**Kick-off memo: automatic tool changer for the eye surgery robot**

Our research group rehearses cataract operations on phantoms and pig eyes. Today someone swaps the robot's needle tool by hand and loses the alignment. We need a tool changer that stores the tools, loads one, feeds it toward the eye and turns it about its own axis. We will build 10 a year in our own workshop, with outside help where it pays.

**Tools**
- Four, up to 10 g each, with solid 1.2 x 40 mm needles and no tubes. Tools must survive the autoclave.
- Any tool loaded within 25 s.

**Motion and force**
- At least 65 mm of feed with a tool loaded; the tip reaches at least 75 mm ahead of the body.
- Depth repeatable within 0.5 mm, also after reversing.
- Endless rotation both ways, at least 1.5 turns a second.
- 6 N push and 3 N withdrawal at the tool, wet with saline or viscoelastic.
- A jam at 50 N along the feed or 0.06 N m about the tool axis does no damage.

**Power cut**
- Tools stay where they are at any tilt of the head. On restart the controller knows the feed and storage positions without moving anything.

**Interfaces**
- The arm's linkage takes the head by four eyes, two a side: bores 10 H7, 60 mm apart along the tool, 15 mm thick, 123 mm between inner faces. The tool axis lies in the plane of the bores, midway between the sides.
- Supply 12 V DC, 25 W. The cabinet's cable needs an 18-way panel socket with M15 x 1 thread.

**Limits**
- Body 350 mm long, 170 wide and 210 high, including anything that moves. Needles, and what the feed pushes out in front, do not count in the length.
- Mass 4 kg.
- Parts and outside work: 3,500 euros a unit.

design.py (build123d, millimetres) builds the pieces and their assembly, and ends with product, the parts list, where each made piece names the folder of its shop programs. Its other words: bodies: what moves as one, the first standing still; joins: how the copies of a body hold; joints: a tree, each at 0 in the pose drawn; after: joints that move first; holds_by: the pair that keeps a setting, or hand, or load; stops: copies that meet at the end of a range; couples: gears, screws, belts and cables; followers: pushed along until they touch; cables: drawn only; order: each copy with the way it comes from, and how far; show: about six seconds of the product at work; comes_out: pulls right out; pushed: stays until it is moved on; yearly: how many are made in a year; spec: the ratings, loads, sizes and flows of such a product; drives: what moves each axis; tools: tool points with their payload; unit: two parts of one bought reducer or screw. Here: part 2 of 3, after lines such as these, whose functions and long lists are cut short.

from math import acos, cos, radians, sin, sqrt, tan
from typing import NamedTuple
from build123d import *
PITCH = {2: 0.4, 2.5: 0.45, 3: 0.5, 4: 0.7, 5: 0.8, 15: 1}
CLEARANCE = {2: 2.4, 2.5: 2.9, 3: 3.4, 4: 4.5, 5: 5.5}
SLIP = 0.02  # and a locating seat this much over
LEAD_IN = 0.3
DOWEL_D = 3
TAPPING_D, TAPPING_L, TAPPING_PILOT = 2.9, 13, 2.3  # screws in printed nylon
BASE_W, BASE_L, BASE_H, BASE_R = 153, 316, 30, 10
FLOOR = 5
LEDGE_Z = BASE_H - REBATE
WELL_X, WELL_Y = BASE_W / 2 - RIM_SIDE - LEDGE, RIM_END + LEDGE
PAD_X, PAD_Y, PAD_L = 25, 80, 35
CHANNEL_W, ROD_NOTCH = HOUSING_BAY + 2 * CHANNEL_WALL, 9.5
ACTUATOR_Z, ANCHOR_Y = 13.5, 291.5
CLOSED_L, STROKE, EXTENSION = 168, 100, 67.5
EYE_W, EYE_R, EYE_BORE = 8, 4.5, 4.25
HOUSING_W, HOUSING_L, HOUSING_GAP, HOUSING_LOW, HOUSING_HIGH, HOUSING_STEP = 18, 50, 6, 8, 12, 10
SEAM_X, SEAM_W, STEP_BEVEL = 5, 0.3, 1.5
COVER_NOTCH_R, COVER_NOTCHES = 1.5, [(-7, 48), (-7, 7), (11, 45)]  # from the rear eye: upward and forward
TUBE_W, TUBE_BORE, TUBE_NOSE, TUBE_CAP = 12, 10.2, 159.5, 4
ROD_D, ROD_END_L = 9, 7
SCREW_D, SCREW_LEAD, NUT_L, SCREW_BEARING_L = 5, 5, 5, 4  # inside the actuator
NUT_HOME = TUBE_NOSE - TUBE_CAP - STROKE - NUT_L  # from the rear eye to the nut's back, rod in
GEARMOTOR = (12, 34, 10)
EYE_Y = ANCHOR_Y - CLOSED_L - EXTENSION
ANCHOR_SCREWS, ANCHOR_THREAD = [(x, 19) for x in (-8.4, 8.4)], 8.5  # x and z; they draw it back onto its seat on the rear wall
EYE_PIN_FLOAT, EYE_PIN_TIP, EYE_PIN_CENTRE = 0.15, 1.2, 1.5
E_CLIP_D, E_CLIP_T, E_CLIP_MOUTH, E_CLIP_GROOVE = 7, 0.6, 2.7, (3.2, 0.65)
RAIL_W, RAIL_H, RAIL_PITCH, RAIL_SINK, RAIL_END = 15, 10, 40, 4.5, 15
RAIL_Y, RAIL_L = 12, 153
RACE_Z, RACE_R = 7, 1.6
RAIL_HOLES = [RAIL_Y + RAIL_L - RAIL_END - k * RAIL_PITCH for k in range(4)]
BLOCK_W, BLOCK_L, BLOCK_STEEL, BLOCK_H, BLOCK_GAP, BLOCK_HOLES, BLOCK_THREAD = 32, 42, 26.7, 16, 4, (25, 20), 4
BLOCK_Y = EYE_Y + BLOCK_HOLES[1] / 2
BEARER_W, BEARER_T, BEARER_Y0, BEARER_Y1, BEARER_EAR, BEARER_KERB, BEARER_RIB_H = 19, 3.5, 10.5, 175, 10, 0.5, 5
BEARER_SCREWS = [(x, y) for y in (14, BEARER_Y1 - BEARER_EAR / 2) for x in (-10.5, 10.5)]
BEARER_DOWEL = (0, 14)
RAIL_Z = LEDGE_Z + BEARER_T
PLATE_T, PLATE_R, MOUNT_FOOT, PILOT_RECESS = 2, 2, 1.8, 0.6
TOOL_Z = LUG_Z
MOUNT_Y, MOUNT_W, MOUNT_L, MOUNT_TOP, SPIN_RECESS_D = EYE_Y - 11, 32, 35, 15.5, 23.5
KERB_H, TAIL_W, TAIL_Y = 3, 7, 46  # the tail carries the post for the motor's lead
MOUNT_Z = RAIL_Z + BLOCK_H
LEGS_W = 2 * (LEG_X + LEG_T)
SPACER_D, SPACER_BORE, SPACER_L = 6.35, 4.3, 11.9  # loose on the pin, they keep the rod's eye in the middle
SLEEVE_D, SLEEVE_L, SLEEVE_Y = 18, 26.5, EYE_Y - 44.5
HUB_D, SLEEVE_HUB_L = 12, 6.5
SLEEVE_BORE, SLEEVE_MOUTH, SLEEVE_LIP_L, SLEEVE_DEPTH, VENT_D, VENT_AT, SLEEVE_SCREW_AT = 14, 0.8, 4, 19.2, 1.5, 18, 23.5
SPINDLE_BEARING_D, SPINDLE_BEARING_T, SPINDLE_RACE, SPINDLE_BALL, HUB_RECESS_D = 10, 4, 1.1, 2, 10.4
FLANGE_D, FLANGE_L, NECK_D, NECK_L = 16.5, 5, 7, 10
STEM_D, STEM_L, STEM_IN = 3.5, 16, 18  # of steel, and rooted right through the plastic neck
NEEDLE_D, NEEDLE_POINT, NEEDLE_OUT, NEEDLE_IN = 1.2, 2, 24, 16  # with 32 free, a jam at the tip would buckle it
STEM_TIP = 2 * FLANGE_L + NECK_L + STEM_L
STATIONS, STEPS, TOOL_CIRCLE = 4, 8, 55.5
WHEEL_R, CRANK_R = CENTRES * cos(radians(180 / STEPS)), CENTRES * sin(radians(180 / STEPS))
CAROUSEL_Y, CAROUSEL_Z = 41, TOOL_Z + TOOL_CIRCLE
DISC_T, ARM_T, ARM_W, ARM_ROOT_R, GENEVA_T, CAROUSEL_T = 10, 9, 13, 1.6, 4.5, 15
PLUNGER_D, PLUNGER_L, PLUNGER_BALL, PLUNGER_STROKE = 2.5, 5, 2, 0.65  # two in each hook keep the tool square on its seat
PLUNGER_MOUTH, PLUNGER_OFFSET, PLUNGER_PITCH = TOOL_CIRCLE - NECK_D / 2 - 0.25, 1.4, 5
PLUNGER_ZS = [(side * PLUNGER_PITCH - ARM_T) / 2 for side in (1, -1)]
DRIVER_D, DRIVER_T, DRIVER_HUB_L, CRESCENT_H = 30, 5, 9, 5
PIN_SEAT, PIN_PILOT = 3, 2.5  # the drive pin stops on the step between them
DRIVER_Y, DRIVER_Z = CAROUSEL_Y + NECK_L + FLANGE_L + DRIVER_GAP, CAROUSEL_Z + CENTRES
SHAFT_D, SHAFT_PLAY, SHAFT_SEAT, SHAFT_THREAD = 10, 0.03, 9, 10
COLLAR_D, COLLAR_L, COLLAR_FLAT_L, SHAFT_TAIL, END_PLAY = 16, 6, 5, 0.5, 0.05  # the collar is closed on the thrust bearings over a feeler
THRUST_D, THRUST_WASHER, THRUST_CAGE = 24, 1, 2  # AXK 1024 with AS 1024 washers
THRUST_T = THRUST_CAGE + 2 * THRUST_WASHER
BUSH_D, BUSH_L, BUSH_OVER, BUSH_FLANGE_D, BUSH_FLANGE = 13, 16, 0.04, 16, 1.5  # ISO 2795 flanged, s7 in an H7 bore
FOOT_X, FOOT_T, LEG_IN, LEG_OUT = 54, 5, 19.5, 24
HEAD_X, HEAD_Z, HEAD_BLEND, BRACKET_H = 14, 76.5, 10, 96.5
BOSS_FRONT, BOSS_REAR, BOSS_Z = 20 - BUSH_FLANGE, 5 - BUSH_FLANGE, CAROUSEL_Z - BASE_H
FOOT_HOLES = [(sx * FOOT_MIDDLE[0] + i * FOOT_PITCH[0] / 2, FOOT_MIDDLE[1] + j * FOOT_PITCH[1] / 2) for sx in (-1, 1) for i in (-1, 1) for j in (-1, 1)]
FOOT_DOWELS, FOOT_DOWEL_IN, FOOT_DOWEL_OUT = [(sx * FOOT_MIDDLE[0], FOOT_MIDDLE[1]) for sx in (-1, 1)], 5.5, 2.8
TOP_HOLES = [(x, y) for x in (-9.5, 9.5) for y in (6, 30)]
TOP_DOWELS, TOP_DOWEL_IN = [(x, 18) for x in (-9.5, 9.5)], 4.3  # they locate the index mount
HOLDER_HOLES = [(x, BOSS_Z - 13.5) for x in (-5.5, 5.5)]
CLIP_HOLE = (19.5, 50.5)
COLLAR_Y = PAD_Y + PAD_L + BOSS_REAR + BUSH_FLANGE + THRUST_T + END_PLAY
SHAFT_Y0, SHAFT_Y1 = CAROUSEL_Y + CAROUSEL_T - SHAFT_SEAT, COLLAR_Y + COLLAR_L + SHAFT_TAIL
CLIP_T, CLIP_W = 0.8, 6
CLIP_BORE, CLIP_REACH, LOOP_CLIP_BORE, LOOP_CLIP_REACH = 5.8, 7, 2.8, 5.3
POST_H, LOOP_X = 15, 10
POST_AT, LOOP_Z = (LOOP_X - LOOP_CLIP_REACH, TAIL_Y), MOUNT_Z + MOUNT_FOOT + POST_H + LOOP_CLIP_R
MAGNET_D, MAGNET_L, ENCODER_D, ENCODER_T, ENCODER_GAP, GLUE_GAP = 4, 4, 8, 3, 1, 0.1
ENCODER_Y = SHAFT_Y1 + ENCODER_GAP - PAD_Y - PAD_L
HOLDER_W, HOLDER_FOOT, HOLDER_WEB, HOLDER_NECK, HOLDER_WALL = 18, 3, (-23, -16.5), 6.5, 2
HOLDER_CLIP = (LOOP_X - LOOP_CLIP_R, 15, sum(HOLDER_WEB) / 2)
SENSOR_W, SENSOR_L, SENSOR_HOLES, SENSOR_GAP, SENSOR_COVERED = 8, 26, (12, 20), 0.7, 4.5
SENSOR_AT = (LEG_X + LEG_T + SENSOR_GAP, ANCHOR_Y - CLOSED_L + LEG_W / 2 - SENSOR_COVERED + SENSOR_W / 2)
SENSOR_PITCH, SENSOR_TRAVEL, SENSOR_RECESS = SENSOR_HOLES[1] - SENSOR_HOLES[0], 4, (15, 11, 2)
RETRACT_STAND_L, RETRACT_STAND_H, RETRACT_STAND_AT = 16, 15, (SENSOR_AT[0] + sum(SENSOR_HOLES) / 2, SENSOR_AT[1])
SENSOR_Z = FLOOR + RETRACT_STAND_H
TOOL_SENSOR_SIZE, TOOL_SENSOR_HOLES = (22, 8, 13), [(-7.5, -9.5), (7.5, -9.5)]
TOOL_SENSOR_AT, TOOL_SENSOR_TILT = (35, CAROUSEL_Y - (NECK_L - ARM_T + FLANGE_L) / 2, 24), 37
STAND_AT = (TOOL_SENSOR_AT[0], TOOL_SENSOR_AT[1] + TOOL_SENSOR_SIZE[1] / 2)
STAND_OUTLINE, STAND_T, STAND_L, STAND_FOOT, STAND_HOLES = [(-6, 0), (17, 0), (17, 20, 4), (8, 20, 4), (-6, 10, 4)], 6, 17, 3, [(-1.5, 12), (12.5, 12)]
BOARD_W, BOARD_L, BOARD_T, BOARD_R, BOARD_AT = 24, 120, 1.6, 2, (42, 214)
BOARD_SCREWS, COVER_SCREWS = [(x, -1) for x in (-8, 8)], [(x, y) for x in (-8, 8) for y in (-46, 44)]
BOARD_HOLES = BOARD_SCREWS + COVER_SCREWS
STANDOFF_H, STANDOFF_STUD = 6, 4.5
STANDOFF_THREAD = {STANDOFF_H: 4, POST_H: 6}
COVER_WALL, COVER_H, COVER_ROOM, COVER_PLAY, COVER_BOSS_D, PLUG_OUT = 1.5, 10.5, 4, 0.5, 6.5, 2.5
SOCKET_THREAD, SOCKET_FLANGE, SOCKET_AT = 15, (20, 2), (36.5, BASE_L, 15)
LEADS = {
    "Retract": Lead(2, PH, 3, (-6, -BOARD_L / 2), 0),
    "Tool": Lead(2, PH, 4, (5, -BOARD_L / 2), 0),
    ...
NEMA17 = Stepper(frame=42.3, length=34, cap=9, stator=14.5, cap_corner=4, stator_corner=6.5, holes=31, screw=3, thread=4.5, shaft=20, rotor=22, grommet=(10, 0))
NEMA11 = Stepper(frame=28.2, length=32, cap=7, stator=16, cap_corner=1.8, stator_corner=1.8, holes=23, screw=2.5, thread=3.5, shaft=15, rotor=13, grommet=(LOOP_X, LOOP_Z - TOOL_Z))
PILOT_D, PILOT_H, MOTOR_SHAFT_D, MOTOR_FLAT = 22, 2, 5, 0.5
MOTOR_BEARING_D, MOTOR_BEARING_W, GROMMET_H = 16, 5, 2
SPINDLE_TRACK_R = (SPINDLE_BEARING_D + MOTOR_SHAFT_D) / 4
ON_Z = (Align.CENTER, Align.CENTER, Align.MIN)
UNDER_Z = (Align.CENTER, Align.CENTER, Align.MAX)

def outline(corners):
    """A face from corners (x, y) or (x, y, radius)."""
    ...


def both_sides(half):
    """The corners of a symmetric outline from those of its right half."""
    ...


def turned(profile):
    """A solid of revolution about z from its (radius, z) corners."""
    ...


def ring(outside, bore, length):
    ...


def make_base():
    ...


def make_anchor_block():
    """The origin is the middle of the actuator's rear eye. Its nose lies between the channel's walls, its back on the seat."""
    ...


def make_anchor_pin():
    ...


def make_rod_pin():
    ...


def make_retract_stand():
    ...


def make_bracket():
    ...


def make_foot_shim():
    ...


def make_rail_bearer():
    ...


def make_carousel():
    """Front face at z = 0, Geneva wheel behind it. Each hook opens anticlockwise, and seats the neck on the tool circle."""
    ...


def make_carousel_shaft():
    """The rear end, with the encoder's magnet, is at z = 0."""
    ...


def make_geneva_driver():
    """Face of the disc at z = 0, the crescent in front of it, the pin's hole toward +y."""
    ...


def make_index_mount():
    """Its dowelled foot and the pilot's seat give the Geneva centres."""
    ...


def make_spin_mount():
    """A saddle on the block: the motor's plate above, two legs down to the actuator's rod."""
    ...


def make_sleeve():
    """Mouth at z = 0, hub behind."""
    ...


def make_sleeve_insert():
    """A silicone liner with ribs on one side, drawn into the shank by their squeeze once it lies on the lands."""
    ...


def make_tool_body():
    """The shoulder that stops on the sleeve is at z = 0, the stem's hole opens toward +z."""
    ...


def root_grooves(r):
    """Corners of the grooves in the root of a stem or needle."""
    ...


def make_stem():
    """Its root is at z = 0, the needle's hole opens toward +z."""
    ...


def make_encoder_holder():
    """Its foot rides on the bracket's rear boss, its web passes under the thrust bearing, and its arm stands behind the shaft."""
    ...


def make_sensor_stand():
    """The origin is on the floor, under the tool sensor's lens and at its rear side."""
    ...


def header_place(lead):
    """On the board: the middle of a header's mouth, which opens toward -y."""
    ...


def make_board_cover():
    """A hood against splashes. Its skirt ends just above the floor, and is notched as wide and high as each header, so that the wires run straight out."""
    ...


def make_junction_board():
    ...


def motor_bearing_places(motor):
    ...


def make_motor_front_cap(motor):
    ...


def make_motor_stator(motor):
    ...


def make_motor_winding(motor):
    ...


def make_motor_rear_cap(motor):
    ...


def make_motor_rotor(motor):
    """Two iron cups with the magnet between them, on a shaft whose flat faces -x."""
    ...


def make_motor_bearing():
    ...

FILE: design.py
# Actuator, rod in: rear eye at the origin, rod toward +z, the housing's high side toward +y


def make_actuator_housing():
    half = HOUSING_W / 2
    with BuildPart() as housing:
        with BuildSketch(Plane.XY.offset(HOUSING_GAP)):
            add(outline(both_sides([(half, -HOUSING_LOW, 1.5), (half, HOUSING_LOW, 1.5)])))
        extrude(amount=HOUSING_L)
        with BuildSketch(Plane.XY.offset(HOUSING_GAP)):
            add(outline(both_sides([(half, 0), (half, HOUSING_HIGH, 2)])))
        extrude(amount=HOUSING_L - HOUSING_STEP)
        chamfer([edge for k in (0, -1) for edge in housing.faces().filter_by(Axis.Z).sort_by(Axis.Z)[k].edges()], 1)
        with BuildSketch(Plane.YZ), Locations((HOUSING_HIGH, HOUSING_GAP + HOUSING_L - HOUSING_STEP)):
            RegularPolygon(STEP_BEVEL, 4)
        extrude(amount=half, both=True, mode=Mode.SUBTRACT)
        # Seam of the side cover, and the notches of its screws
        low, high = SEAM_W - HOUSING_LOW, HOUSING_HIGH - SEAM_W
        back, step, front = HOUSING_GAP + SEAM_W, HOUSING_GAP + HOUSING_L - HOUSING_STEP - SEAM_W, HOUSING_GAP + HOUSING_L - SEAM_W
        with BuildSketch(Plane.YZ.offset(SEAM_X)):
            Rectangle(3 * HOUSING_HIGH, 3 * HOUSING_L)
            add(outline([(low, back, 2), (high, back, 2), (high, step - STEP_BEVEL), (high - STEP_BEVEL, step), (-low, step), (-low, front, 2), (low, front, 2)]), mode=Mode.SUBTRACT)
        extrude(amount=SEAM_W, mode=Mode.SUBTRACT)
        with Locations(Plane.YZ.offset(half)), Locations(*COVER_NOTCHES):
            Hole(COVER_NOTCH_R, depth=2)
        with BuildSketch(Plane.YZ):
            add(outline(both_sides([(EYE_R, -EYE_R, EYE_R), (EYE_R, HOUSING_GAP)])))
            Circle(EYE_BORE / 2, mode=Mode.SUBTRACT)
        extrude(amount=EYE_W / 2, both=True)
        # Socket of the tube, and the room of the gearmotor
        with Locations((0, 0, NUT_HOME - SCREW_BEARING_L)):
            Box(TUBE_W, TUBE_W, HOUSING_L, align=ON_Z, mode=Mode.SUBTRACT)
            Hole(4.2, depth=2)
            with Locations((0, 0, -2)):
                Box(GEARMOTOR[0], GEARMOTOR[2], GEARMOTOR[1], align=UNDER_Z, mode=Mode.SUBTRACT)
    return housing.part


def make_actuator_tube():
    start = NUT_HOME - SCREW_BEARING_L + 1
    with BuildPart() as tube:
        with BuildSketch(Plane.XY.offset(start)):
            RectangleRounded(TUBE_W, TUBE_W, 1)
            Rectangle(TUBE_BORE, TUBE_BORE, mode=Mode.SUBTRACT)
        extrude(amount=TUBE_NOSE - TUBE_CAP / 2 - start)
        with Locations(Plane.YZ), Locations((0, TUBE_NOSE - TUBE_CAP - 1)):
            Hole(1.2)
    return tube.part


def make_actuator_cap():
    with BuildPart() as cap:
        with BuildSketch(Plane.XY.offset(TUBE_NOSE)):
            RectangleRounded(TUBE_W, TUBE_W, 1)
        extrude(amount=-TUBE_CAP / 2)
        with Locations((0, 0, TUBE_NOSE)):
            Box(TUBE_BORE, TUBE_BORE, TUBE_CAP, align=UNDER_Z)
        Hole((ROD_D + 0.1) / 2, depth=CLOSED_L)
    return cap.part


def make_actuator_gearmotor():
    """A flat-sided brushed motor behind a three-plate spur gearbox."""
    wide, length, high = GEARMOTOR
    face = NUT_HOME - SCREW_BEARING_L - 2
    with BuildPart() as motor:
        with BuildSketch(Plane.XY.offset(face - length)):
            Circle(wide / 2)
            Rectangle(wide, high, mode=Mode.INTERSECT)
        extrude(amount=length - 9)
        with Locations(*[(0, 0, face - z) for z in (0, 4, 8)]):
            Box(wide, high, 1, align=UNDER_Z)
        with Locations((0, 0, face)), Locations((0, 0), (4, 3), (-4, -3)):
            Cylinder(1.5, 9, align=UNDER_Z)
    return motor.part


def make_actuator_bearing():
    with BuildPart() as bearing:
        with Locations((0, 0, NUT_HOME)):
            Box(TUBE_BORE, TUBE_BORE, SCREW_BEARING_L, align=UNDER_Z)
            with Locations((0, 0, -SCREW_BEARING_L)):
                Box(TUBE_W, TUBE_W, 1, align=ON_Z)
            Hole((SCREW_D + 0.04) / 2, depth=SCREW_BEARING_L)
    return bearing.part


def make_actuator_screw():
    with BuildPart() as screw:
        with Locations((0, 0, NUT_HOME - SCREW_BEARING_L)):
            Cylinder(SCREW_D / 2, SCREW_BEARING_L + STROKE + NUT_L, align=ON_Z)
            Cylinder(4, 2, align=UNDER_Z)
    return screw.part


def make_actuator_nut():
    with BuildPart() as nut:
        with Locations((0, 0, NUT_HOME)):
            Box(TUBE_BORE - 0.1, TUBE_BORE - 0.1, NUT_L, align=ON_Z)
            Hole((SCREW_D + 0.1) / 2, depth=NUT_L)
    return nut.part


def make_actuator_rod():
    with BuildPart() as rod:
        with Locations((0, 0, NUT_HOME + NUT_L)):
            add(ring(ROD_D, SCREW_D + 1.5, CLOSED_L - ROD_END_L - NUT_HOME - NUT_L))
    return rod.part


def make_actuator_rod_end():
    with BuildPart() as end:
        with Locations((0, 0, CLOSED_L - ROD_END_L)):
            Cylinder(ROD_D / 2, ROD_END_L + EYE_R, align=ON_Z)
            Cylinder((SCREW_D + 1.5) / 2, 4, align=UNDER_Z)
        chamfer(end.edges().sort_by(Axis.Z)[-1], 1.5)
        with Locations((0, 0, CLOSED_L)):
            with GridLocations(EYE_W + 2, 0, 2, 1):
                Box(2, ROD_D, 2 * EYE_R, mode=Mode.SUBTRACT)
            with Locations(Rot(0, 90, 0)):
                Hole(EYE_BORE / 2)
    return end.part


# Guide, bearings and electrics that are bought


def rail_section(play=0):
    with BuildSketch() as section:
        add(outline(both_sides([(RAIL_W / 2 + play, 0, 0.4), (RAIL_W / 2 + play, RAIL_H + play, 0.4)])))
        with Locations((0, RACE_Z)), GridLocations(RAIL_W + 0.4, 0, 2, 1):
            Circle(RACE_R - play, mode=Mode.SUBTRACT)
    return section.sketch


def make_rail():
    with BuildPart() as rail:
        with BuildSketch(Plane.XZ):
            add(rail_section())
        extrude(amount=-RAIL_L)
        with Locations(*[(0, y - RAIL_Y, RAIL_H) for y in RAIL_HOLES]):
            CounterBoreHole(3.5 / 2, 6 / 2, RAIL_SINK)
    return rail.part


def make_block():
    """Steel body between two end caps with their wipers and screws; the origin is on the rail's underside."""
    half = BLOCK_W / 2
    with BuildPart() as block:
        with BuildSketch(Plane.XZ):
            add(outline(both_sides([(half, BLOCK_GAP), (half, BLOCK_H - 0.6), (half - 0.6, BLOCK_H)])))
        extrude(amount=BLOCK_STEEL / 2, both=True)
        with BuildSketch(Plane.XZ):
            add(outline(both_sides([(half - 0.3, BLOCK_GAP + 0.2, 0.5), (half - 0.3, BLOCK_H - 0.4, 1)])))
        extrude(amount=BLOCK_L / 2 - 1, both=True)
        with BuildSketch(Plane.XZ), Locations((0, 10.5)), GridLocations(27, 0, 2, 1):
            Circle(1.7)
        extrude(amount=BLOCK_L / 2, both=True)
        with BuildSketch(Plane.XZ.offset(BLOCK_L / 2), Plane.XZ.offset(-BLOCK_L / 2)), Locations((0, 10.5)), GridLocations(27, 0, 2, 1):
            RegularPolygon(0.75, 6, major_radius=False)
        extrude(amount=0.8, both=True, mode=Mode.SUBTRACT)
        with BuildSketch(Plane.XZ):
            add(outline(both_sides([(RAIL_W / 2 + 2, BLOCK_GAP + 0.4), (RAIL_W / 2 + 2, RAIL_H + 2, 1.5)])))
        extrude(amount=BLOCK_L / 2 - 0.4, both=True)
        with BuildSketch(Plane.XZ):
            add(rail_section(0.03))
        extrude(amount=BLOCK_L, both=True, mode=Mode.SUBTRACT)
        with Locations((0, 0, BLOCK_H)), GridLocations(*BLOCK_HOLES, 2, 2):
            Hole(3 / 2, depth=BLOCK_THREAD)
    return block.part


def make_bush():
    """The flange's seat is at z = 0."""
    r, bore, end = (BUSH_D + BUSH_OVER) / 2, (SHAFT_D + SLIP) / 2, BUSH_FLANGE - BUSH_L
    return turned([
        (bore + LEAD_IN, BUSH_FLANGE), (BUSH_FLANGE_D / 2, BUSH_FLANGE), (BUSH_FLANGE_D / 2, 0), (r, 0), (r, end + LEAD_IN), (r - LEAD_IN, end),
        (bore + LEAD_IN, end), (bore, end + LEAD_IN), (bore, BUSH_FLANGE - LEAD_IN),
    ])


def make_collar():
    with BuildPart() as collar:
        add(ring(COLLAR_D, SHAFT_D, COLLAR_L))
        chamfer(collar.edges().filter_by(GeomType.CIRCLE), LEAD_IN)
        with Locations(Pos(0, 0, COLLAR_L / 2) * Rot(0, -90, 0)):
            Cylinder(3 / 2, COLLAR_D / 2, align=ON_Z, mode=Mode.SUBTRACT)
    return collar.part


def make_thrust_cage():
    with BuildPart() as cage:
        with Locations((0, 0, 0.3)):
            add(ring(THRUST_D, SHAFT_D + 0.1, THRUST_CAGE - 0.6))
        with PolarLocations((THRUST_D + SHAFT_D) / 4, 12), Locations((0, 0, THRUST_CAGE / 2)):
            Cylinder(THRUST_CAGE / 2, 4, rotation=(0, 90, 0))
    return cage.part


def make_spindle_race():
    """Its back is at z = 0."""
    with BuildPart() as race:
        add(ring(SPINDLE_BEARING_D, MOTOR_SHAFT_D + 0.1, SPINDLE_RACE))
        with Locations((0, 0, SPINDLE_BEARING_T / 2)):
            Torus(SPINDLE_TRACK_R, SPINDLE_BALL / 2, mode=Mode.SUBTRACT)
    return race.part


def make_spindle_cage():
    with BuildPart() as cage:
        with Locations((0, 0, -0.3)):
            add(ring(SPINDLE_BEARING_D - 0.2, MOTOR_SHAFT_D + 0.2, 0.6))
        Torus(SPINDLE_TRACK_R, SPINDLE_BALL / 2)
    return cage.part


def make_plunger():
    """Its mouth is at z = 0, rolled in so that it keeps the ball."""
    ball, free = PLUNGER_BALL / 2 + 0.02, PLUNGER_BALL / 2 - PLUNGER_STROKE
    with BuildPart() as plunger:
        Cylinder(PLUNGER_D / 2, PLUNGER_L, align=ON_Z)
        with Locations((0, 0, free)):
            Sphere(ball, mode=Mode.SUBTRACT)
            Cylinder(ball, ball + PLUNGER_STROKE, align=ON_Z, mode=Mode.SUBTRACT)
    return plunger.part


def make_plunger_ball():
    with BuildPart() as ball:
        Sphere(PLUNGER_BALL / 2)
    return ball.part


def make_needle():
    r, length = NEEDLE_D / 2, NEEDLE_IN + NEEDLE_OUT
    grooves = root_grooves(r)
    return turned([(0, 0), (r - 0.1, 0), (r, LEAD_IN), *grooves, (r, length - NEEDLE_POINT), (0.05, length), (0, length)])


def make_puck(d, length):
    with BuildPart() as puck:
        Cylinder(d / 2, length, align=ON_Z)
    return puck.part


def make_tool_sensor():
    """The middle of its lens is at the origin, and looks along z."""
    with BuildPart() as sensor:
        Box(*TOOL_SENSOR_SIZE, align=UNDER_Z)
        chamfer(sensor.edges().filter_by(Axis.Y), 1)
        with BuildSketch():
            SlotOverall(12, 5)
        extrude(amount=-0.4, mode=Mode.SUBTRACT)
        with Locations(Plane.XZ), Locations(*TOOL_SENSOR_HOLES):
            Hole(3.2 / 2)
    return sensor.part


def make_retract_sensor():
    with BuildPart() as sensor:
        Box(SENSOR_L, SENSOR_W, SENSOR_W, align=(Align.MIN, Align.CENTER, Align.MIN))
        chamfer(sensor.edges().filter_by(Axis.X), 0.5)
        with Locations(*[(x, 0) for x in SENSOR_HOLES]):
            Hole(3.2 / 2)
    return sensor.part


def make_cable_clip(bore, reach, screw):
    """P-clip: its tab lies on z = 0 with the screw at the origin, its loop runs along y."""
    r = bore / 2 + CLIP_T
    with BuildPart() as clip:
        with BuildSketch(Plane.XZ):
            with Locations((-CLIP_W / 2, 0)):
                Rectangle(reach + CLIP_W / 2, 2 * CLIP_T, align=Align.MIN)
            with Locations((reach, r)):
                Circle(r)
                Circle(bore / 2, mode=Mode.SUBTRACT)
        extrude(amount=CLIP_W / 2, both=True)
        Hole(CLEARANCE[screw] / 2)
    return clip.part


def make_lead_plug(lead):
    """A side-entry JST header, its mouth at the origin, with its keyed plug pushed in."""
    series, wide = lead.series, lead.width
    with BuildPart() as plug:
        Box(wide, series.depth, series.height, align=(Align.CENTER, Align.MIN, Align.MIN))
        with Locations((0, 0, series.height / 2)):
            Box(wide - 1.6, 2 * PLUG_OUT, series.height - 1.6)
        with Locations((0, 0, series.height)), GridLocations(wide - 4.9, 0, 2, 1):
            Box(1.2, 5, 0.8, align=(Align.CENTER, Align.MIN, Align.MAX), mode=Mode.SUBTRACT)
    return plug.part


def make_main_socket():
    """For the cable from the cabinet: flange on z = 0, keyed mouth above it, potted back below."""
    d, thick = SOCKET_FLANGE
    with BuildPart() as socket:
        with BuildSketch():
            Circle(d / 2)
            Rectangle(d - 2, d, mode=Mode.INTERSECT)
        extrude(amount=thick)
        Cylinder(SOCKET_THREAD / 2, WELL_Y, align=UNDER_Z)
        with BuildSketch(Plane.XY.offset(thick)):
            Circle(6)
            with Locations((0, 6)):
                Rectangle(1.5, 1.2)
        extrude(amount=-9, mode=Mode.SUBTRACT)
        with Locations((0, 0, thick - 9)):
            for radius, count in ((1.8, 6), (3.8, 12)):
                with PolarLocations(radius, count):
                    Hole(0.4, depth=3)
    return socket.part


def make_standoff(height):
    with BuildPart() as standoff:
        with BuildSketch():
            RegularPolygon(2.5, 6, major_radius=False)
        extrude(amount=height)
        Cylinder(3 / 2, STANDOFF_STUD, align=UNDER_Z)
        with Locations((0, 0, height)):
            Hole(3 / 2, depth=STANDOFF_THREAD[height])
    return standoff.part


# Standard fasteners


def socket_screw(size, length, head, key, top, deep):
    """head: its (radius, z) corners, down to the shank. The hexagon socket is sunk from top."""
    r = size / 2
    with BuildPart() as screw:
        add(turned([(0, top), *head, (r, 0.12 * size - length), (0.38 * size, -length), (0, -length)]))
        with BuildSketch(Plane.XY.offset(top)):
            RegularPolygon(key / 2, 6, major_radius=False)
        extrude(amount=-deep, mode=Mode.SUBTRACT)
    return screw.part


def make_cap_screw(size, length):
    d, key = {2: (3.8, 1.5), 2.5: (4.5, 2), 3: (5.5, 2.5), 4: (7, 3)}[size]
    return socket_screw(size, length, [(0.45 * d, size), (d / 2, 0.9 * size), (d / 2, 0), (size / 2, 0)], key, size, 0.55 * size)


def make_button_screw(size, length):
    d, high, key = {2.5: (4.7, 1.4, 1.5), 3: (5.7, 1.65, 2)}[size]
    return socket_screw(size, length, [(0.33 * d, high, 0.3 * d), (d / 2, 0.15 * high), (d / 2, 0), (size / 2, 0)], key, high, 0.6 * high)


def make_wafer_screw(size, length):
    return socket_screw(size, length, [(2.9, 0.8), (2.9, 0), (size / 2, 0)], 1.5, 0.8, 1.5)


def make_countersunk_screw(size, length):
    return socket_screw(size, length, [(1.12 * size, 0), (size / 2, -0.62 * size)], 3, 0, 1.9)


def make_set_screw(size, length):
    return socket_screw(size, length, [(size / 2, 0)], 1.5, 0, 1.5)


def make_dowel(length):
    with BuildPart() as dowel:
        Cylinder(DOWEL_D / 2, length, align=ON_Z)
        chamfer(dowel.edges().filter_by(GeomType.CIRCLE), LEAD_IN)
    return dowel.part


def make_tapping_screw():
    r = TAPPING_D / 2
    with BuildPart() as screw:
        add(turned([(0, 2.4), (1.8, 2.4), (2.75, 1.4), (2.75, 0), (r, 0), (r, 2.3 - TAPPING_L), (0.3, -TAPPING_L), (0, -TAPPING_L)]))
        with BuildSketch(Plane.XY.offset(2.4)), PolarLocations(0, 2, angular_range=180):
            Rectangle(3, 0.7)
        extrude(amount=-1.4, mode=Mode.SUBTRACT)
    return screw.part


def make_e_clip():
    """Open toward +x."""
    with BuildPart() as clip:
        add(ring(E_CLIP_D, E_CLIP_GROOVE[0], E_CLIP_T))
        Box(E_CLIP_D, E_CLIP_MOUTH, E_CLIP_T, align=(Align.MIN, Align.CENTER, Align.MIN), mode=Mode.SUBTRACT)
    return clip.part


# Where the groups stand. FORWARD turns a piece's z toward the eye, REARWARD away from it, RIGHT and LEFT across the base.
FORWARD, REARWARD, RIGHT, LEFT = Rot(90, 0, 0), Rot(-90, 0, 0), Rot(0, 90, 0), Rot(0, -90, 0)
RAIL = Pos(0, RAIL_Y, RAIL_Z)
MOUNT = Pos(0, MOUNT_Y, MOUNT_Z)
SPIN_MOTOR = MOUNT * Pos(0, PLATE_T, TOOL_Z - MOUNT_Z) * FORWARD
SPINDLE_BEARING = SPIN_MOTOR * Pos(0, 0, PILOT_H + SPINDLE_BEARING_T / 2)
SLEEVE = SPIN_MOTOR * Pos(0, 0, MOUNT_Y + PLATE_T - SLEEVE_Y)
ACTUATOR = Pos(0, ANCHOR_Y, ACTUATOR_Z) * FORWARD
ROD = ACTUATOR * Pos(0, 0, EXTENSION)
ROD_PIN = Pos(LEGS_W / 2, EYE_Y, ACTUATOR_Z) * RIGHT
ANCHOR_PIN = Pos(CHANNEL_W / 2, ANCHOR_Y, ACTUATOR_Z) * RIGHT
POST = MOUNT * Pos(*POST_AT, MOUNT_FOOT)
BRACKET = Pos(0, PAD_Y, BASE_H)
BOSS = BRACKET * Pos(0, -BOSS_FRONT, BOSS_Z) * FORWARD
TAIL = BRACKET * Pos(0, PAD_L + BOSS_REAR, BOSS_Z) * REARWARD
COLLAR = Pos(0, COLLAR_Y, CAROUSEL_Z) * REARWARD
HOLDER = BRACKET * Pos(0, PAD_L, BOSS_Z)
INDEX_MOUNT = Pos(0, PAD_Y, BASE_H + BRACKET_H)
INDEX_MOTOR = INDEX_MOUNT * Pos(0, PLATE_T, DRIVER_Z - BASE_H - BRACKET_H) * FORWARD
DRIVER = INDEX_MOTOR * Pos(0, 0, PAD_Y + PLATE_T - DRIVER_Y)
CAROUSEL = Pos(0, CAROUSEL_Y, CAROUSEL_Z) * FORWARD
BOARD = Pos(*BOARD_AT, FLOOR + STANDOFF_H)
STAND = Pos(*STAND_AT, FLOOR)
TOOL_SENSOR = Pos(TOOL_SENSOR_AT) * Rot(0, -TOOL_SENSOR_TILT, 0)
HOOK_ANGLES = [45 + k * 360 / STATIONS for k in (1, 0, 3, 2)]  # the last hook is the empty one
TOOLS = [CAROUSEL * Rot(0, 0, angle) * Pos(TOOL_CIRCLE, 0, -(ARM_T + NECK_L) / 2 - FLANGE_L) for angle in HOOK_ANGLES[:3]] + [SLEEVE]
PLUNGERS = [CAROUSEL * Rot(0, 0, angle) * Pos(PLUNGER_MOUTH, PLUNGER_OFFSET, z) * LEFT for angle in HOOK_ANGLES for z in PLUNGER_ZS]
BALL_PRESSED = PLUNGER_MOUTH - TOOL_CIRCLE + sqrt((NECK_D + PLUNGER_BALL) ** 2 / 4 - PLUNGER_OFFSET**2)
BALL_DEPTHS = 6 * [BALL_PRESSED] + 2 * [PLUNGER_BALL / 2 - PLUNGER_STROKE]  # a stored tool presses its two balls in
CHANGE = SLEEVE_Y - FLANGE_L - NECK_L / 2 - CAROUSEL_Y - ARM_T / 2  # the feed at which the tool's groove lies in the plane of the arms
RETRACTED, FED = -EXTENSION, STROKE - EXTENSION


def square(pitch_x, pitch_y=None):
    return [Pos(i * pitch_x / 2, j * (pitch_y or pitch_x) / 2) for i in (-1, 1) for j in (-1, 1)]


if __name__ == "__main__":
    motor_bearing, plunger, tool_body, bush, foot_shim = make_motor_bearing(), make_plunger(), make_tool_body(), make_bush(), make_foot_shim()
    thrust_washer, thrust_cage = ring(THRUST_D, SHAFT_D + 0.1, THRUST_WASHER), make_thrust_cage()
    needle, standoff, post, spacer = make_needle(), make_standoff(STANDOFF_H), make_standoff(POST_H), ring(SPACER_D, SPACER_BORE, SPACER_L)
    short_dowel, long_dowel, set_screw, wafer_screw = make_dowel(8), make_dowel(12), make_set_screw(3, 4), make_wafer_screw(3, 5)
    foot_screw, rail_screw, bearer_screw, holder_screw = make_cap_screw(4, 16), make_cap_screw(3, 12), make_cap_screw(3, 10), make_cap_screw(2, 8)
    index_screw, spin_screw, board_screw, tapping_screw = make_button_screw(3, 6), make_button_screw(2.5, 5), make_button_screw(3, 5), make_tapping_screw()
    stand_screw, e_clip = make_button_screw(3, 8), make_e_clip()
    plug = {name: BOARD * header_place(lead) * make_lead_plug(lead) for name, lead in LEADS.items()}
    loop_clip = make_cable_clip(LOOP_CLIP_BORE, LOOP_CLIP_REACH, 3)
    rear_face = BRACKET * Pos(0, PAD_L, 0)
    clip, holder_clip = rear_face * Pos(CLIP_HOLE[0], 0, CLIP_HOLE[1]) * REARWARD, HOLDER * Pos(HOLDER_CLIP) * RIGHT * Rot(0, 0, 180)
    assembly = Compound(children=[
        Location() * make_base(),  # Base-1
        *[Pos(x, PAD_Y + y, LEDGE_Z - FOOT_DOWEL_IN) * long_dowel for x, y in FOOT_DOWELS],  # Foot dowel
        Pos(*BEARER_DOWEL, LEDGE_Z - FOOT_DOWEL_IN) * short_dowel,  # Bearer dowel-1
        *[BOARD * Pos(x, y, -STANDOFF_H) * standoff for x, y in BOARD_HOLES],  # Standoff
        BOARD * make_junction_board(),  # Junction board-1
        *[BOARD * Pos(x, y, BOARD_T) * board_screw for x, y in BOARD_SCREWS],  # Board screw
        plug["Retract"],  # Retract plug-1
        plug["Tool"],  # Tool plug-1
        plug["Encoder"],  # Encoder plug-1
        plug["Actuator"],  # Actuator plug-1
        plug["Index"],  # Index plug-1
        plug["Spin"],  # Spin plug-1
        plug["Main"],  # Main plug-1
        BOARD * make_board_cover(),  # Board cover-1
        *[BOARD * Pos(x, y, COVER_H) * make_button_screw(3, 14) for x, y in COVER_SCREWS],  # Cover screw
        Pos(SOCKET_AT) * REARWARD * make_main_socket(),  # Main socket-1
        STAND * make_sensor_stand(),  # Sensor stand-1
        *[STAND * Pos(x, y, STAND_FOOT) * stand_screw for x, y in STAND_HOLES],  # Stand screw
        TOOL_SENSOR * make_tool_sensor(),  # Tool sensor-1
        *[TOOL_SENSOR * Pos(x, -TOOL_SENSOR_SIZE[1] / 2, z) * FORWARD * tapping_screw for x, z in TOOL_SENSOR_HOLES],  # Tapping screw
        Pos(*RETRACT_STAND_AT, FLOOR) * make_retract_stand(),  # Retract stand-1
        *[Pos(*SENSOR_AT, SENSOR_RECESS[2]) * Pos(x, 0, 0) * Rot(180, 0, 0) * stand_screw for x in SENSOR_HOLES],  # Stand screw
        Pos(*SENSOR_AT, SENSOR_Z) * make_retract_sensor(),  # Retract sensor-1
        *[Pos(*SENSOR_AT, SENSOR_Z) * Pos(x, 0, SENSOR_W) * make_cap_screw(3, 16) for x in SENSOR_HOLES],  # Sensor screw
        Pos(0, 0, LEDGE_Z) * make_rail_bearer(),  # Rail bearer-1
        *[Pos(x, y, RAIL_Z + BEARER_KERB) * bearer_screw for x, y in BEARER_SCREWS],  # Bearer screw
        RAIL * make_rail(),  # Rail-1
        *[RAIL * Pos(0, y - RAIL_Y, RAIL_H - RAIL_SINK) * rail_screw for y in RAIL_HOLES],  # Rail screw
        RAIL * Pos(0, BLOCK_Y - RAIL_Y, 0) * make_block(),  # Guide block-1
        MOUNT * make_spin_mount(),  # Spin mount-1
        *[MOUNT * Pos(0, BLOCK_Y - MOUNT_Y, MOUNT_FOOT) * place * wafer_screw for place in square(*BLOCK_HOLES)],  # Block screw
        SPIN_MOTOR * make_motor_front_cap(NEMA11),  # Spin motor front cap-1
        SPIN_MOTOR * make_motor_stator(NEMA11),  # Spin motor stator-1
        SPIN_MOTOR * make_motor_winding(NEMA11),  # Spin motor winding-1
        SPIN_MOTOR * make_motor_rear_cap(NEMA11),  # Spin motor rear cap-1
        SPIN_MOTOR * make_motor_rotor(NEMA11),  # Spin motor rotor-1
        *[SPIN_MOTOR * Pos(0, 0, z) * motor_bearing for z in motor_bearing_places(NEMA11)],  # Spin motor bearing
        *[SPIN_MOTOR * Pos(0, 0, PLATE_T) * place * spin_screw for place in square(NEMA11.holes)],  # Spin motor screw
        POST * post,  # Lead post-1
        POST * Pos(0, 0, POST_H) * loop_clip,  # Loop clip-1
        POST * Pos(0, 0, POST_H + 2 * CLIP_T) * board_screw,  # Post screw-1
        *[SPINDLE_BEARING * Rot(turn, 0, 0) * Pos(0, 0, -SPINDLE_BEARING_T / 2) * make_spindle_race() for turn in (0, 180)],  # Spindle race
        SPINDLE_BEARING * make_spindle_cage(),  # Spindle cage-1
        SLEEVE * make_sleeve(),  # Sleeve-1
        SLEEVE * Pos(0, 0, -SLEEVE_LIP_L) * make_sleeve_insert(),  # Sleeve insert-1
        SLEEVE * Pos(-HUB_D / 2, 0, -SLEEVE_SCREW_AT) * LEFT * set_screw,  # Set screw-1
        ACTUATOR * make_actuator_housing(),  # Actuator housing-1
        ACTUATOR * make_actuator_tube(),  # Actuator tube-1
        ACTUATOR * make_actuator_cap(),  # Actuator cap-1
        ACTUATOR * make_actuator_gearmotor(),  # Actuator gearmotor-1
        ACTUATOR * make_actuator_bearing(),  # Actuator bearing-1
        ACTUATOR * make_actuator_screw(),  # Actuator lead screw-1
        ROD * make_actuator_nut(),  # Actuator nut-1
        ROD * make_actuator_rod(),  # Actuator rod-1
        ROD * make_actuator_rod_end(),  # Actuator rod end-1
        *[Pos(0, EYE_Y, ACTUATOR_Z) * side * Pos(0, 0, EYE_W / 2) * spacer for side in (LEFT, RIGHT)],  # Rod spacer
        ROD_PIN * make_rod_pin(),  # Rod pin-1
        Pos(0, ANCHOR_Y, ACTUATOR_Z) * make_anchor_block(),  # Anchor block-1
        ANCHOR_PIN * make_anchor_pin(),  # Anchor pin-1
        *[pin * Pos(0, 0, -width - EYE_PIN_FLOAT - E_CLIP_GROOVE[1]) * Rot(0, 0, 180) * e_clip for pin, width in ((ROD_PIN, LEGS_W), (ANCHOR_PIN, CHANNEL_W))],  # Pin clip
        *[Pos(x, BASE_L, z) * REARWARD * make_button_screw(3, 25) for x, z in ANCHOR_SCREWS],  # Anchor screw
        *[Pos(x, PAD_Y + y, LEDGE_Z) * foot_shim for x, y in FOOT_DOWELS],  # Foot shim
        BRACKET * make_bracket(),  # Bracket-1

        *[BRACKET * Pos(x, y, FOOT_T) * foot_screw for x, y in FOOT_HOLES],  # Foot screw
        *[end * bush for end in (BOSS, TAIL)],  # Bush
        *[end * Pos(0, 0, BUSH_FLANGE + z) * thrust_washer for end in (BOSS, TAIL) for z in (0, THRUST_T - THRUST_WASHER)],  # Thrust washer
        *[end * Pos(0, 0, BUSH_FLANGE + THRUST_WASHER) * thrust_cage for end in (BOSS, TAIL)],  # Thrust cage
        HOLDER * make_encoder_holder(),  # Encoder holder-1
        *[rear_face * Pos(x, HOLDER_FOOT, z) * REARWARD * holder_screw for x, z in HOLDER_HOLES],  # Holder screw
        HOLDER * Pos(0, ENCODER_Y, 0) * REARWARD * make_puck(ENCODER_D, ENCODER_T),  # Encoder-1
        holder_clip * loop_clip,  # Loop clip-2
        holder_clip * Pos(0, 0, 2 * CLIP_T) * tapping_screw,  # Tapping screw-3
        clip * make_cable_clip(CLIP_BORE, CLIP_REACH, 2.5),  # Cable clip-1
        clip * Pos(0, 0, 2 * CLIP_T) * make_cap_screw(2.5, 6),  # Clip screw-1
        *[INDEX_MOUNT * Pos(x, y, -TOP_DOWEL_IN) * make_dowel(6) for x, y in TOP_DOWELS],  # Mount dowel
        INDEX_MOUNT * make_index_mount(),  # Index mount-1
        *[INDEX_MOUNT * Pos(x, y, MOUNT_FOOT) * make_wafer_screw(3, 6) for x, y in TOP_HOLES],  # Mount screw
        INDEX_MOTOR * make_motor_front_cap(NEMA17),  # Index motor front cap-1
        INDEX_MOTOR * make_motor_stator(NEMA17),  # Index motor stator-1
        INDEX_MOTOR * make_motor_winding(NEMA17),  # Index motor winding-1
        INDEX_MOTOR * make_motor_rear_cap(NEMA17),  # Index motor rear cap-1
        INDEX_MOTOR * make_motor_rotor(NEMA17),  # Index motor rotor-1
        *[INDEX_MOTOR * Pos(0, 0, z) * motor_bearing for z in motor_bearing_places(NEMA17)],  # Index motor bearing
        *[INDEX_MOTOR * Pos(0, 0, PLATE_T) * place * index_screw for place in square(NEMA17.holes)],  # Index motor screw
        DRIVER * make_geneva_driver(),  # Geneva driver-1
        DRIVER * Pos(0, CRANK_R, -PIN_SEAT) * make_dowel(PIN_SEAT + CRESCENT_H),  # Drive pin-1
        DRIVER * Pos(-HUB_D / 2, 0, -DRIVER_T - DRIVER_HUB_L / 2) * LEFT * set_screw,  # Set screw-2
        CAROUSEL * make_carousel(),  # Carousel-1
        *[place * plunger for place in PLUNGERS],  # Plunger
        *[place * Pos(0, 0, depth) * make_plunger_ball() for place, depth in zip(PLUNGERS, BALL_DEPTHS)],  # Plunger ball
        CAROUSEL * Pos(0, 0, CAROUSEL_Y - SHAFT_Y1) * make_carousel_shaft(),  # Carousel shaft-1
        CAROUSEL * make_countersunk_screw(5, 14),  # Carousel screw-1
        Pos(0, SHAFT_Y1, CAROUSEL_Z) * FORWARD * make_puck(MAGNET_D, MAGNET_L),  # Encoder magnet-1
        COLLAR * make_collar(),  # Shaft collar-1
        COLLAR * Pos(-COLLAR_D / 2, 0, COLLAR_L / 2) * LEFT * set_screw,  # Set screw-3
        *[place * tool_body for place in TOOLS],  # Tool body
        *[place * Pos(0, 0, STEM_TIP - STEM_L - STEM_IN) * make_stem() for place in TOOLS],  # Stem
        *[place * Pos(0, 0, STEM_TIP - NEEDLE_IN) * needle for place in TOOLS],  # Needle
    ])


def copies(piece, *numbers):
    return [f"{piece}-{k}" for k in numbers or (1,)]


def four(piece):
    return copies(piece, 1, 2, 3, 4)


def thread(size, x, y, top, depth, male=False):
    return {"male": male, "d": size, "pitch": PITCH[size], "from": [x, y, top], "to": [x, y, top - depth]}


def stepper_pieces(name, bought, motor, grams):
    looks = {"front cap": "#2b2b2d paint", "stator": "#343432 paint", "winding": "copper", "rear cap": "#2b2b2d paint", "rotor": "stainless steel", "bearing": "steel"}
    pieces = {f"{name} {part}": {"bought": bought, "finish": look, "grams": weight} for (part, look), weight in zip(looks.items(), grams)}
    pieces[f"{name} front cap"]["threads"] = [thread(motor.screw, place.position.X, place.position.Y, 0, motor.thread) for place in square(motor.holes)]
    return pieces


def stepper_case(name):
    return [f"{name} {part}-1" for part in ("front cap", "stator", "winding", "rear cap")] + copies(f"{name} bearing", 1, 2)


def put(names, way, travel):
    return {"put": [names] if isinstance(names, str) else names, "from": way, "travel": travel}


def outward(angle):
    return [cos(radians(angle)), 0, sin(radians(angle))]


def plug_end(name):
    """The last points of a lead, where it runs through the cover's skirt into its plug."""
    lead = LEADS[name]
    places = [BOARD * header_place(lead) * Pos(0, -out, lead.series.height / 2) for out in (COVER_ROOM + COVER_WALL, PLUG_OUT)]
    return [["frame", list(place.position), [-sin(radians(lead.turn)), cos(radians(lead.turn)), 0]] for place in places]


def cable(name, finish, *points):
    return {"d": LEADS[name].d, "finish": finish, "through": [*points, *plug_end(name)]}


def through_clip(dx, dy):
    return [["frame", [CLIP_X + dx, CLIP_Y + dy, CLIP_Z + dz], DOWN] for dz in (CLIP_W / 2, -CLIP_W)]


UP, DOWN, FRONT, REAR, TO_RIGHT, TO_LEFT = [0, 0, 1], [0, 0, -1], [0, -1, 0], [0, 1, 0], [1, 0, 0], [-1, 0, 0]
ALUMINIUM, STAINLESS = "aluminium 6061-T6", "stainless steel"
L16 = "Actuonix L16-100-35-12-P lead screw actuator, 12 V 0.65 A, 50 N, with potentiometer"
ACTUATOR_PARTS = {
    "housing": ("#97948a plastic", 12), "tube": ("#46413d paint", 11), "cap": ("black plastic", 1), "gearmotor": ("steel", 20), "bearing": ("blackened steel", 2),
    "lead screw": ("brass", 17), "nut": ("black plastic", 1), "rod": ("aluminium", 9), "rod end": ("black plastic", 1),
}
CLIP_X, CLIP_Y, CLIP_Z = CLIP_HOLE[0] + CLIP_REACH, PAD_Y + PAD_L + CLIP_BORE / 2 + CLIP_T, BASE_H + CLIP_HOLE[1]
LOOP_END_Y, LOOP_END_Z = PAD_Y + PAD_L + HOLDER_CLIP[1], CAROUSEL_Z + HOLDER_CLIP[2] + LOOP_CLIP_REACH
PLUGS = [f"{name} plug-1" for name in LEADS]

product = {
    "name": "Tool changer of an eye surgery robot",
    "yearly": 10,
    "pieces": {
        "Base": {"folder": "base", "material": ALUMINIUM, "finish": "#d2d2d2 anodised aluminium"},
        "Bracket": {"folder": "bracket", "material": ALUMINIUM, "finish": "#a9a9ae anodised aluminium"},
        "Foot shim": {"folder": "foot_shim", "material": ALUMINIUM, "finish": "#d2d2d2 anodised aluminium"},
        "Rail bearer": {"folder": "rail_bearer", "material": ALUMINIUM, "finish": "#d2d2d2 anodised aluminium"},
        "Anchor block": {"folder": "anchor_block", "material": ALUMINIUM, "finish": "#d2d2d2 anodised aluminium"},
        "Anchor pin": {"folder": "anchor_pin", "material": "stainless steel 303", "finish": STAINLESS},
        "Rod pin": {"folder": "rod_pin", "material": "stainless steel 303", "finish": STAINLESS},
        "Retract stand": {"folder": "retract_stand", "material": ALUMINIUM, "finish": "#d2d2d2 anodised aluminium"},
        "Carousel": {"folder": "carousel", "material": ALUMINIUM, "finish": "#a3262c anodised aluminium"},
        "Carousel shaft": {"folder": "carousel_shaft", "material": "stainless steel 303", "finish": STAINLESS},
        "Geneva driver": {"folder": "geneva_driver", "material": "stainless steel 303", "finish": "#8d867b stainless steel"},
        "Index mount": {"folder": "index_mount", "material": ALUMINIUM, "finish": "#7f7f84 anodised aluminium"},
        "Spin mount": {"folder": "spin_mount", "material": ALUMINIUM, "finish": "#7f7f84 anodised aluminium"},
        "Sleeve": {"folder": "sleeve", "material": "stainless steel 316", "finish": STAINLESS},
        "Sleeve insert": {"folder": "sleeve_insert", "material": "silicone", "finish": "black rubber"},
        "Tool body": {"folder": "tool_body", "material": "PPSU", "finish": "white plastic"},  # bears the autoclave
        "Stem": {"folder": "stem", "material": "stainless steel 316", "finish": STAINLESS},
        "Junction board": {"folder": "junction_board", "material": "FR4", "finish": "green plastic"},
        "Board cover": {"folder": "board_cover", "material": "PA12", "finish": "#d2d2d2 plastic"},
        "Sensor stand": {"folder": "sensor_stand", "material": "PA12", "finish": "#d2d2d2 plastic"},
        "Encoder holder": {"folder": "encoder_holder", "material": "PA12", "finish": "#d2d2d2 plastic"},
        **stepper_pieces("Index motor", "NEMA 17 hybrid stepper motor 42 x 34, shaft 5 x 20 with flat, 1.3 A, 0.28 N m", NEMA17, (22, 90, 30, 28, 40, 5)),
        **stepper_pieces("Spin motor", "NEMA 11 hybrid stepper motor 28 x 32, shaft 5 x 15 with flat, 0.67 A, 0.06 N m, 25 N axial pull", NEMA11, (9, 50, 12, 11, 18, 5)),
        **{f"Actuator {part}": {"bought": L16, "finish": look, "grams": grams} for part, (look, grams) in ACTUATOR_PARTS.items()},
        "Rail": {"bought": "MGN15 linear guide rail, cut to 153", "finish": STAINLESS, "grams": 162},
        "Guide block": {"bought": "MGN15C linear guide block with end wipers", "finish": "#8d867b steel", "grams": 59,
                        "threads": [thread(3, place.position.X, place.position.Y, BLOCK_H, BLOCK_THREAD) for place in square(*BLOCK_HOLES)]},
        "Bush": {"bought": "flanged sintered bronze bush 10 x 13 x 16, flange 16 x 1.5", "material": "sintered bronze", "finish": "bronze", "grams": 6.5},
        "Thrust washer": {"bought": "hardened thrust washer AS 1024", "finish": "#77726a steel", "grams": 3},
        "Thrust cage": {"bought": "needle roller thrust cage AXK 1024", "finish": "blackened steel", "grams": 3},
        "Shaft collar": {"bought": "stainless set collar 10 x 16 x 6, tapped M3", "finish": STAINLESS, "grams": 5.5,
                         "threads": [{"male": False, "d": 3, "pitch": PITCH[3], "from": [-COLLAR_D / 2, 0, COLLAR_L / 2], "to": [-SHAFT_D / 2, 0, COLLAR_L / 2]}]},
        **{part: {"bought": "stainless thrust ball bearing F5-10M, 5 x 10 x 4, 800 N", "finish": STAINLESS, "grams": grams}
           for part, grams in (("Spindle race", 0.45), ("Spindle cage", 0.35))},
        "Rod spacer": {"bought": "stainless spacer for No. 8 screws, 1/4 x 15/32 inch", "finish": STAINLESS, "grams": 1.6},
        **{part: {"bought": "smooth spring ball plunger 2.5 x 5, stainless, 2 to 3.5 N", "finish": STAINLESS, "grams": grams}
           for part, grams in (("Plunger", 0.12), ("Plunger ball", 0.03))},
        "Needle": {"bought": "solid stainless needle 1.2 x 40 with ground point and grooved root", "material": "stainless steel 304", "finish": STAINLESS, "grams": 0.35},
        "Drive pin": {"bought": "hardened and ground dowel pin ISO 8734, 3 x 8", "material": "stainless steel 420", "finish": STAINLESS, "grams": 0.45},
        "Encoder": {"bought": "absolute magnetic encoder 8 x 3, 5 V 26 mA, voltage output, IP68, with lead", "finish": "aluminium", "grams": 0.6},
        "Encoder magnet": {"bought": "diametrically magnetised samarium-cobalt magnet 4 x 4", "finish": "blackened steel", "grams": 0.4},
        "Retract sensor": {"bought": "inductive sensor 8 x 8 x 26, 2 mm range on all metals, 12 V 10 mA, NPN, with lead", "finish": "black plastic", "grams": 5},
        "Tool sensor": {"bought": "photoelectric sensor 22 x 8 x 13, background suppressed beyond 60 mm, 12 V 20 mA, NPN, IP67, with lead", "finish": "black plastic", "grams": 5},
        **{f"{name} plug": {"bought": f"JST {lead.series.name} {lead.ways}-way side-entry header and plug, {lead.series.amps} A", "finish": "white plastic", "grams": 1}
           for name, lead in LEADS.items()},
        "Main socket": {"bought": "sealed push-pull panel socket M15 x 1, 18-way, 12 V 3 A, with leads", "finish": "chrome", "grams": 16,
                        "threads": [thread(SOCKET_THREAD, 0, 0, 0, WELL_Y, male=True)]},
        "Cable clip": {"bought": "nylon P-clip for 6 mm", "finish": "black plastic", "grams": 0.4},
        "Loop clip": {"bought": "nylon P-clip for 3 mm", "finish": "black plastic", "grams": 0.2},
        **{piece: {"bought": f"brass hexagon standoff M3 x {height}, male and female", "finish": "brass", "grams": grams,
                   "threads": [thread(3, 0, 0, 0, STANDOFF_STUD, male=True), thread(3, 0, 0, height, STANDOFF_THREAD[height])]}
           for piece, height, grams in (("Standoff", STANDOFF_H, 1.1), ("Lead post", POST_H, 2.7))},
        "Block screw": {"bought": "wafer head socket screw M3 x 5", "finish": STAINLESS, "grams": 0.4, "threads": [thread(3, 0, 0, 0, 5, male=True)]},
        "Mount screw": {"bought": "wafer head socket screw M3 x 6", "finish": STAINLESS, "grams": 0.5, "threads": [thread(3, 0, 0, 0, 6, male=True)]},
        "Carousel screw": {"bought": "ISO10642 M5x14", "finish": "blackened steel"},
        **{piece: {"bought": standard, "finish": STAINLESS} for piece, standard in {
            "Foot screw": "ISO4762 M4x16", "Anchor screw": "ISO7380 M3x25", "Pin clip": "DIN6799 3.2",
            "Rail screw": "ISO4762 M3x12", "Sensor screw": "ISO4762 M3x16", "Bearer screw": "ISO4762 M3x10", "Holder screw": "ISO4762 M2x8", "Clip screw": "ISO4762 M2.5x6",
            "Index motor screw": "ISO7380 M3x6", "Spin motor screw": "ISO7380 M2.5x5", "Board screw": "ISO7380 M3x5", "Post screw": "ISO7380 M3x5",
            "Stand screw": "ISO7380 M3x8", "Cover screw": "ISO7380 M3x14", "Tapping screw": "TAPPING 2.9x13", "Set screw": "ISO4026 M3x4",
            "Foot dowel": "ISO2338 3x12", "Bearer dowel": "ISO2338 3x8", "Mount dowel": "ISO2338 3x6",
        }.items()},
    },
    "bodies": {
        "frame": ["Base-1"],
        "slide": ["Guide block-1", "Spin mount-1", *four("Block screw"), *stepper_case("Spin motor"), *four("Spin motor screw"), "Spindle race-1", "Spindle cage-1",
                  "Actuator nut-1", "Actuator rod-1", "Actuator rod end-1", *copies("Rod spacer", 1, 2), "Rod pin-1", "Pin clip-1", "Lead post-1", "Loop clip-1", "Post screw-1"],
        "lead screw": ["Actuator lead screw-1"],
        "spindle": ["Spin motor rotor-1", "Spindle race-2", "Sleeve-1", "Sleeve insert-1", "Set screw-1"],
        "tool": ["Tool body-4", "Stem-4", "Needle-4"],
        "front ball": ["Plunger ball-7"],
        "rear ball": ["Plunger ball-8"],
        "driver": ["Index motor rotor-1", "Geneva driver-1", "Drive pin-1", "Set screw-2"],
        "carousel": ["Carousel-1", "Carousel shaft-1", "Carousel screw-1", "Encoder magnet-1", "Shaft collar-1", "Set screw-3", *copies("Plunger", *range(1, 9)),
                     *copies("Plunger ball", *range(1, 7)), *copies("Thrust washer", 2, 4), *copies("Tool body", 1, 2, 3), *copies("Stem", 1, 2, 3), *copies("Needle", 1, 2, 3)],
    },
    # Every screw goes in with medium threadlocker
    "joins": [
        *[[dowel, "Base-1", "press"] for dowel in ("Foot dowel-1", "Foot dowel-2", "Bearer dowel-1")],
        *[[part, "Bracket-1", "press"] for part in (*copies("Bush", 1, 2), *copies("Mount dowel", 1, 2))],
        ["Drive pin-1", "Geneva driver-1", "press"],
        *[[plunger, "Carousel-1", "glue"] for plunger in copies("Plunger", *range(1, 9))],  # retaining compound; the spring bears on the end of the hole
        ["Encoder magnet-1", "Carousel shaft-1", "glue"],
        ["Encoder-1", "Encoder holder-1", "glue"],
        *[[stem, body, "press"] for stem, body in zip(four("Stem"), four("Tool body"))],
        *[[needle, stem, "glue"] for needle, stem in zip(four("Needle"), four("Stem"))],  # epoxy that bears the autoclave
        *[[f"Tool body-{(k + 1) // 2}", f"Plunger ball-{k}", "snap"] for k in range(1, 7)],  # a ball detent that lets go both ways
        ["Sleeve insert-1", "Sleeve-1", "snap"],  # it is folded, pushed past the lip and springs open
        *[[plug, "Junction board-1", "solder"] for plug in PLUGS],
    ],
    "joints": [
        {"name": "feed", "type": "slide", "on": "frame", "moves": "slide", "at": [0, BLOCK_Y, RAIL_Z + RACE_Z], "axis": FRONT, "range": [RETRACTED, FED]},
        {"name": "lead screw", "type": "hinge", "on": "frame", "moves": "lead screw", "at": [0, ANCHOR_Y - NUT_HOME, ACTUATOR_Z], "axis": FRONT},
        {"name": "spin", "type": "hinge", "on": "slide", "moves": "spindle", "at": [0, MOUNT_Y, TOOL_Z], "axis": FRONT},
        # One step to or from a park takes the slide at CHANGE; for any further step it stands at RETRACTED
        {"name": "index", "type": "hinge", "on": "frame", "moves": "driver", "at": [0, PAD_Y, DRIVER_Z], "axis": REAR, "after": {"feed": CHANGE}},
        {"name": "carousel", "type": "hinge", "on": "frame", "moves": "carousel", "at": [0, PAD_Y, CAROUSEL_Z], "axis": FRONT},
        {"name": "strip tool", "type": "slide", "on": "spindle", "moves": "tool", "at": [0, SLEEVE_Y, TOOL_Z], "axis": FRONT, "range": [0, CHANGE - RETRACTED],
         "comes_out": True, "holds_by": ["Sleeve insert-1", "Tool body-4"]},
        *[{"name": f"{side} detent", "type": "slide", "on": "carousel", "moves": f"{side} ball", "at": list(place.position), "axis": outward(HOOK_ANGLES[-1] + 180),
           "range": [0, PLUNGER_STROKE]} for side, place in zip(("front", "rear"), PLUNGERS[-2:])],
    ],
    "stops": [
        {"joint": "feed", "at": RETRACTED, "between": ["Actuator nut-1", "Actuator bearing-1"]},
        {"joint": "feed", "at": FED, "between": ["Actuator nut-1", "Actuator cap-1"]},
    ],
    "couples": [{"follows": "lead screw", "drive": "feed", "ratio": -360 / SCREW_LEAD, "between": ["Actuator lead screw-1", "Actuator nut-1"], "unit": True}],
    "followers": [
        {"joint": "carousel", "between": ["Carousel-1", "Drive pin-1"], "pushed": True},
        {"joint": "front detent", "between": ["Plunger ball-7", "Tool body-4"], "toward": -1},
        {"joint": "rear detent", "between": ["Plunger ball-8", "Tool body-4"], "toward": -1},
    ],
    "drives": [
        {"joint": "feed", "by": ["Actuator gearmotor-1", "Actuator rod-1"], "rated": 24, "peak": 50, "speed": 32},
        {"joint": "spin", "by": ["Spin motor stator-1", "Spin motor rotor-1"], "rated": 0.045, "peak": 0.06, "speed": 720},
        {"joint": "index", "by": ["Index motor stator-1", "Index motor rotor-1"], "rated": 0.2, "peak": 0.28, "speed": 180},
    ],
    "tools": [{"on": "Sleeve-1", "at": [0, SLEEVE_Y - STEM_TIP - NEEDLE_OUT, TOOL_Z], "payload_kg": 0.01}],
    # The cabinet holds a fused medical 12 V 5 A supply, the controller and the drivers; its two-channel stop button cuts the drivers' power.
    # The H-bridge limits the feed to about 15 N, or 30 N in a tool change, and the index motor rests at half current while the Geneva lock holds.
    # Encoder and potentiometer are absolute, so nothing is homed: the controller reads both, and the tool sensor tells whether sleeve or hook has a tool.
    # A sound potentiometer (16 k, +-50%) reads 0.47 to 4.55 V at most, and its ends are taught; with a broken wire it reads under 0.14 V, or 5 V.
    #   12 V 0.1 A      sensor rail, fused on the board             main socket 1 and 2; feeds retract sensor, tool sensor and the 5 V regulator
    #   5 V 35 mA       from that regulator                         feeds encoder and potentiometer; goes back on 3 and 4 as the reference of both readings
    #   encoder, tool sensor, potentiometer, retract sensor         Encoder plug-1, Tool plug-1, Actuator plug-1 and Retract plug-1, to main socket 5, 6, 7 and 8
    #   actuator        12 V 0.65 A from an H-bridge                main socket 9 and 10, lead to Actuator plug-1
    #   index motor     two phases, 1.3 A from a chopper driver     main socket 11 to 14, lead to Index plug-1
    #   spin motor      two phases, 0.67 A from a chopper driver    main socket 15 to 18, looped lead to Spin plug-1
    "cables": [
        cable("Main", "black rubber", ["frame", [SOCKET_AT[0], BASE_L - WELL_Y, SOCKET_AT[2]], FRONT]),
        cable("Index", "black rubber", ["frame", [NEMA17.grommet[0], PAD_Y + PLATE_T + NEMA17.length + GROMMET_H, DRIVER_Z], REAR], ["frame", [14, 131, 138], [0.4, 0, -1]],
              ["frame", [28, 122, 106], [0.1, -0.3, -1]], *through_clip(1.4, 0), ["frame", [26, 134, 44], [-0.2, 0.5, -1]], ["frame", [22, 139, 22], [-0.1, 0.1, -1]],
              ["frame", [20.5, 154, 6.6], REAR], ["frame", [20, 182, 6.6], REAR], ["frame", [14.5, 214.5, 15.5], REAR]),
        # 150 of lead lie between the two loop clips and roll in a loop of R20, which stays 10 clear of rail and arch over the whole stroke
        cable("Spin", "black rubber", ["slide", [LOOP_X, MOUNT_Y + PLATE_T + NEMA11.length + GROMMET_H, LOOP_Z], REAR], ["slide", [LOOP_X, MOUNT_Y + TAIL_Y + CLIP_W / 2, LOOP_Z], REAR],
              ["frame", [LOOP_X, 178, (LOOP_Z + LOOP_END_Z) / 2], UP], *[["frame", [LOOP_X, LOOP_END_Y + dy, LOOP_END_Z], FRONT] for dy in (28, CLIP_W / 2, -CLIP_W / 2)],
              ["frame", [20, 117, 95.5], [1, 0.3, -0.7]], *through_clip(-1.4, 0), ["frame", [22, 134, 44], [-0.2, 0.5, -1]], ["frame", [18.5, 139, 22], [-0.1, 0.1, -1]],
              ["frame", [16.5, 154, 6.6], REAR], ["frame", [15, 208, 6.6], REAR], ["frame", [14.5, 234.5, 15.5], REAR]),
        cable("Encoder", "grey rubber", ["frame", [ENCODER_D / 2, SHAFT_Y1 + ENCODER_GAP + ENCODER_T / 2, CAROUSEL_Z], TO_RIGHT], ["frame", [23, 128, 104], [0.3, -0.4, -1]],
              *through_clip(0, 1.9), ["frame", [24, 142, 44], [-0.1, 0.8, -1]], ["frame", [17.5, 174, 20], [0, 1, -1]]),
        cable("Retract", "grey rubber", ["frame", [SENSOR_AT[0] + SENSOR_L, SENSOR_AT[1], SENSOR_Z + SENSOR_W / 2], TO_RIGHT], ["frame", [55, 133, 15], [0, 0.3, -1]],
              ["frame", [48, 136.5, 7], [-1, 0.2, -0.1]]),
        cable("Tool", "grey rubber", ["frame", list((TOOL_SENSOR * Pos(TOOL_SENSOR_SIZE[0] / 2, 0, -6)).position), outward(TOOL_SENSOR_TILT)],
              ["frame", [57, 50, 30], [0.1, 1, -0.1]], ["frame", [58, 72, LEDGE_Z + 1], REAR], ["frame", [58, 112, LEDGE_Z + 1], REAR], ["frame", [53, 130, 26], [-0.4, 1, -0.4]]),
        cable("Actuator", "black rubber", ["frame", [SEAM_X, ANCHOR_Y - HOUSING_GAP - HOUSING_L + HOUSING_STEP, ACTUATOR_Z + 10], FRONT], ["frame", [5, 230, 28.5], [0.3, -1, 0.2]],
              ["frame", [12, 217, 29], [0.5, -1, -0.3]], ["frame", [16, 206, 21.5], [0, -1, -1]]),
    ],
    "order": [
        {"put": ["Base-1"]},
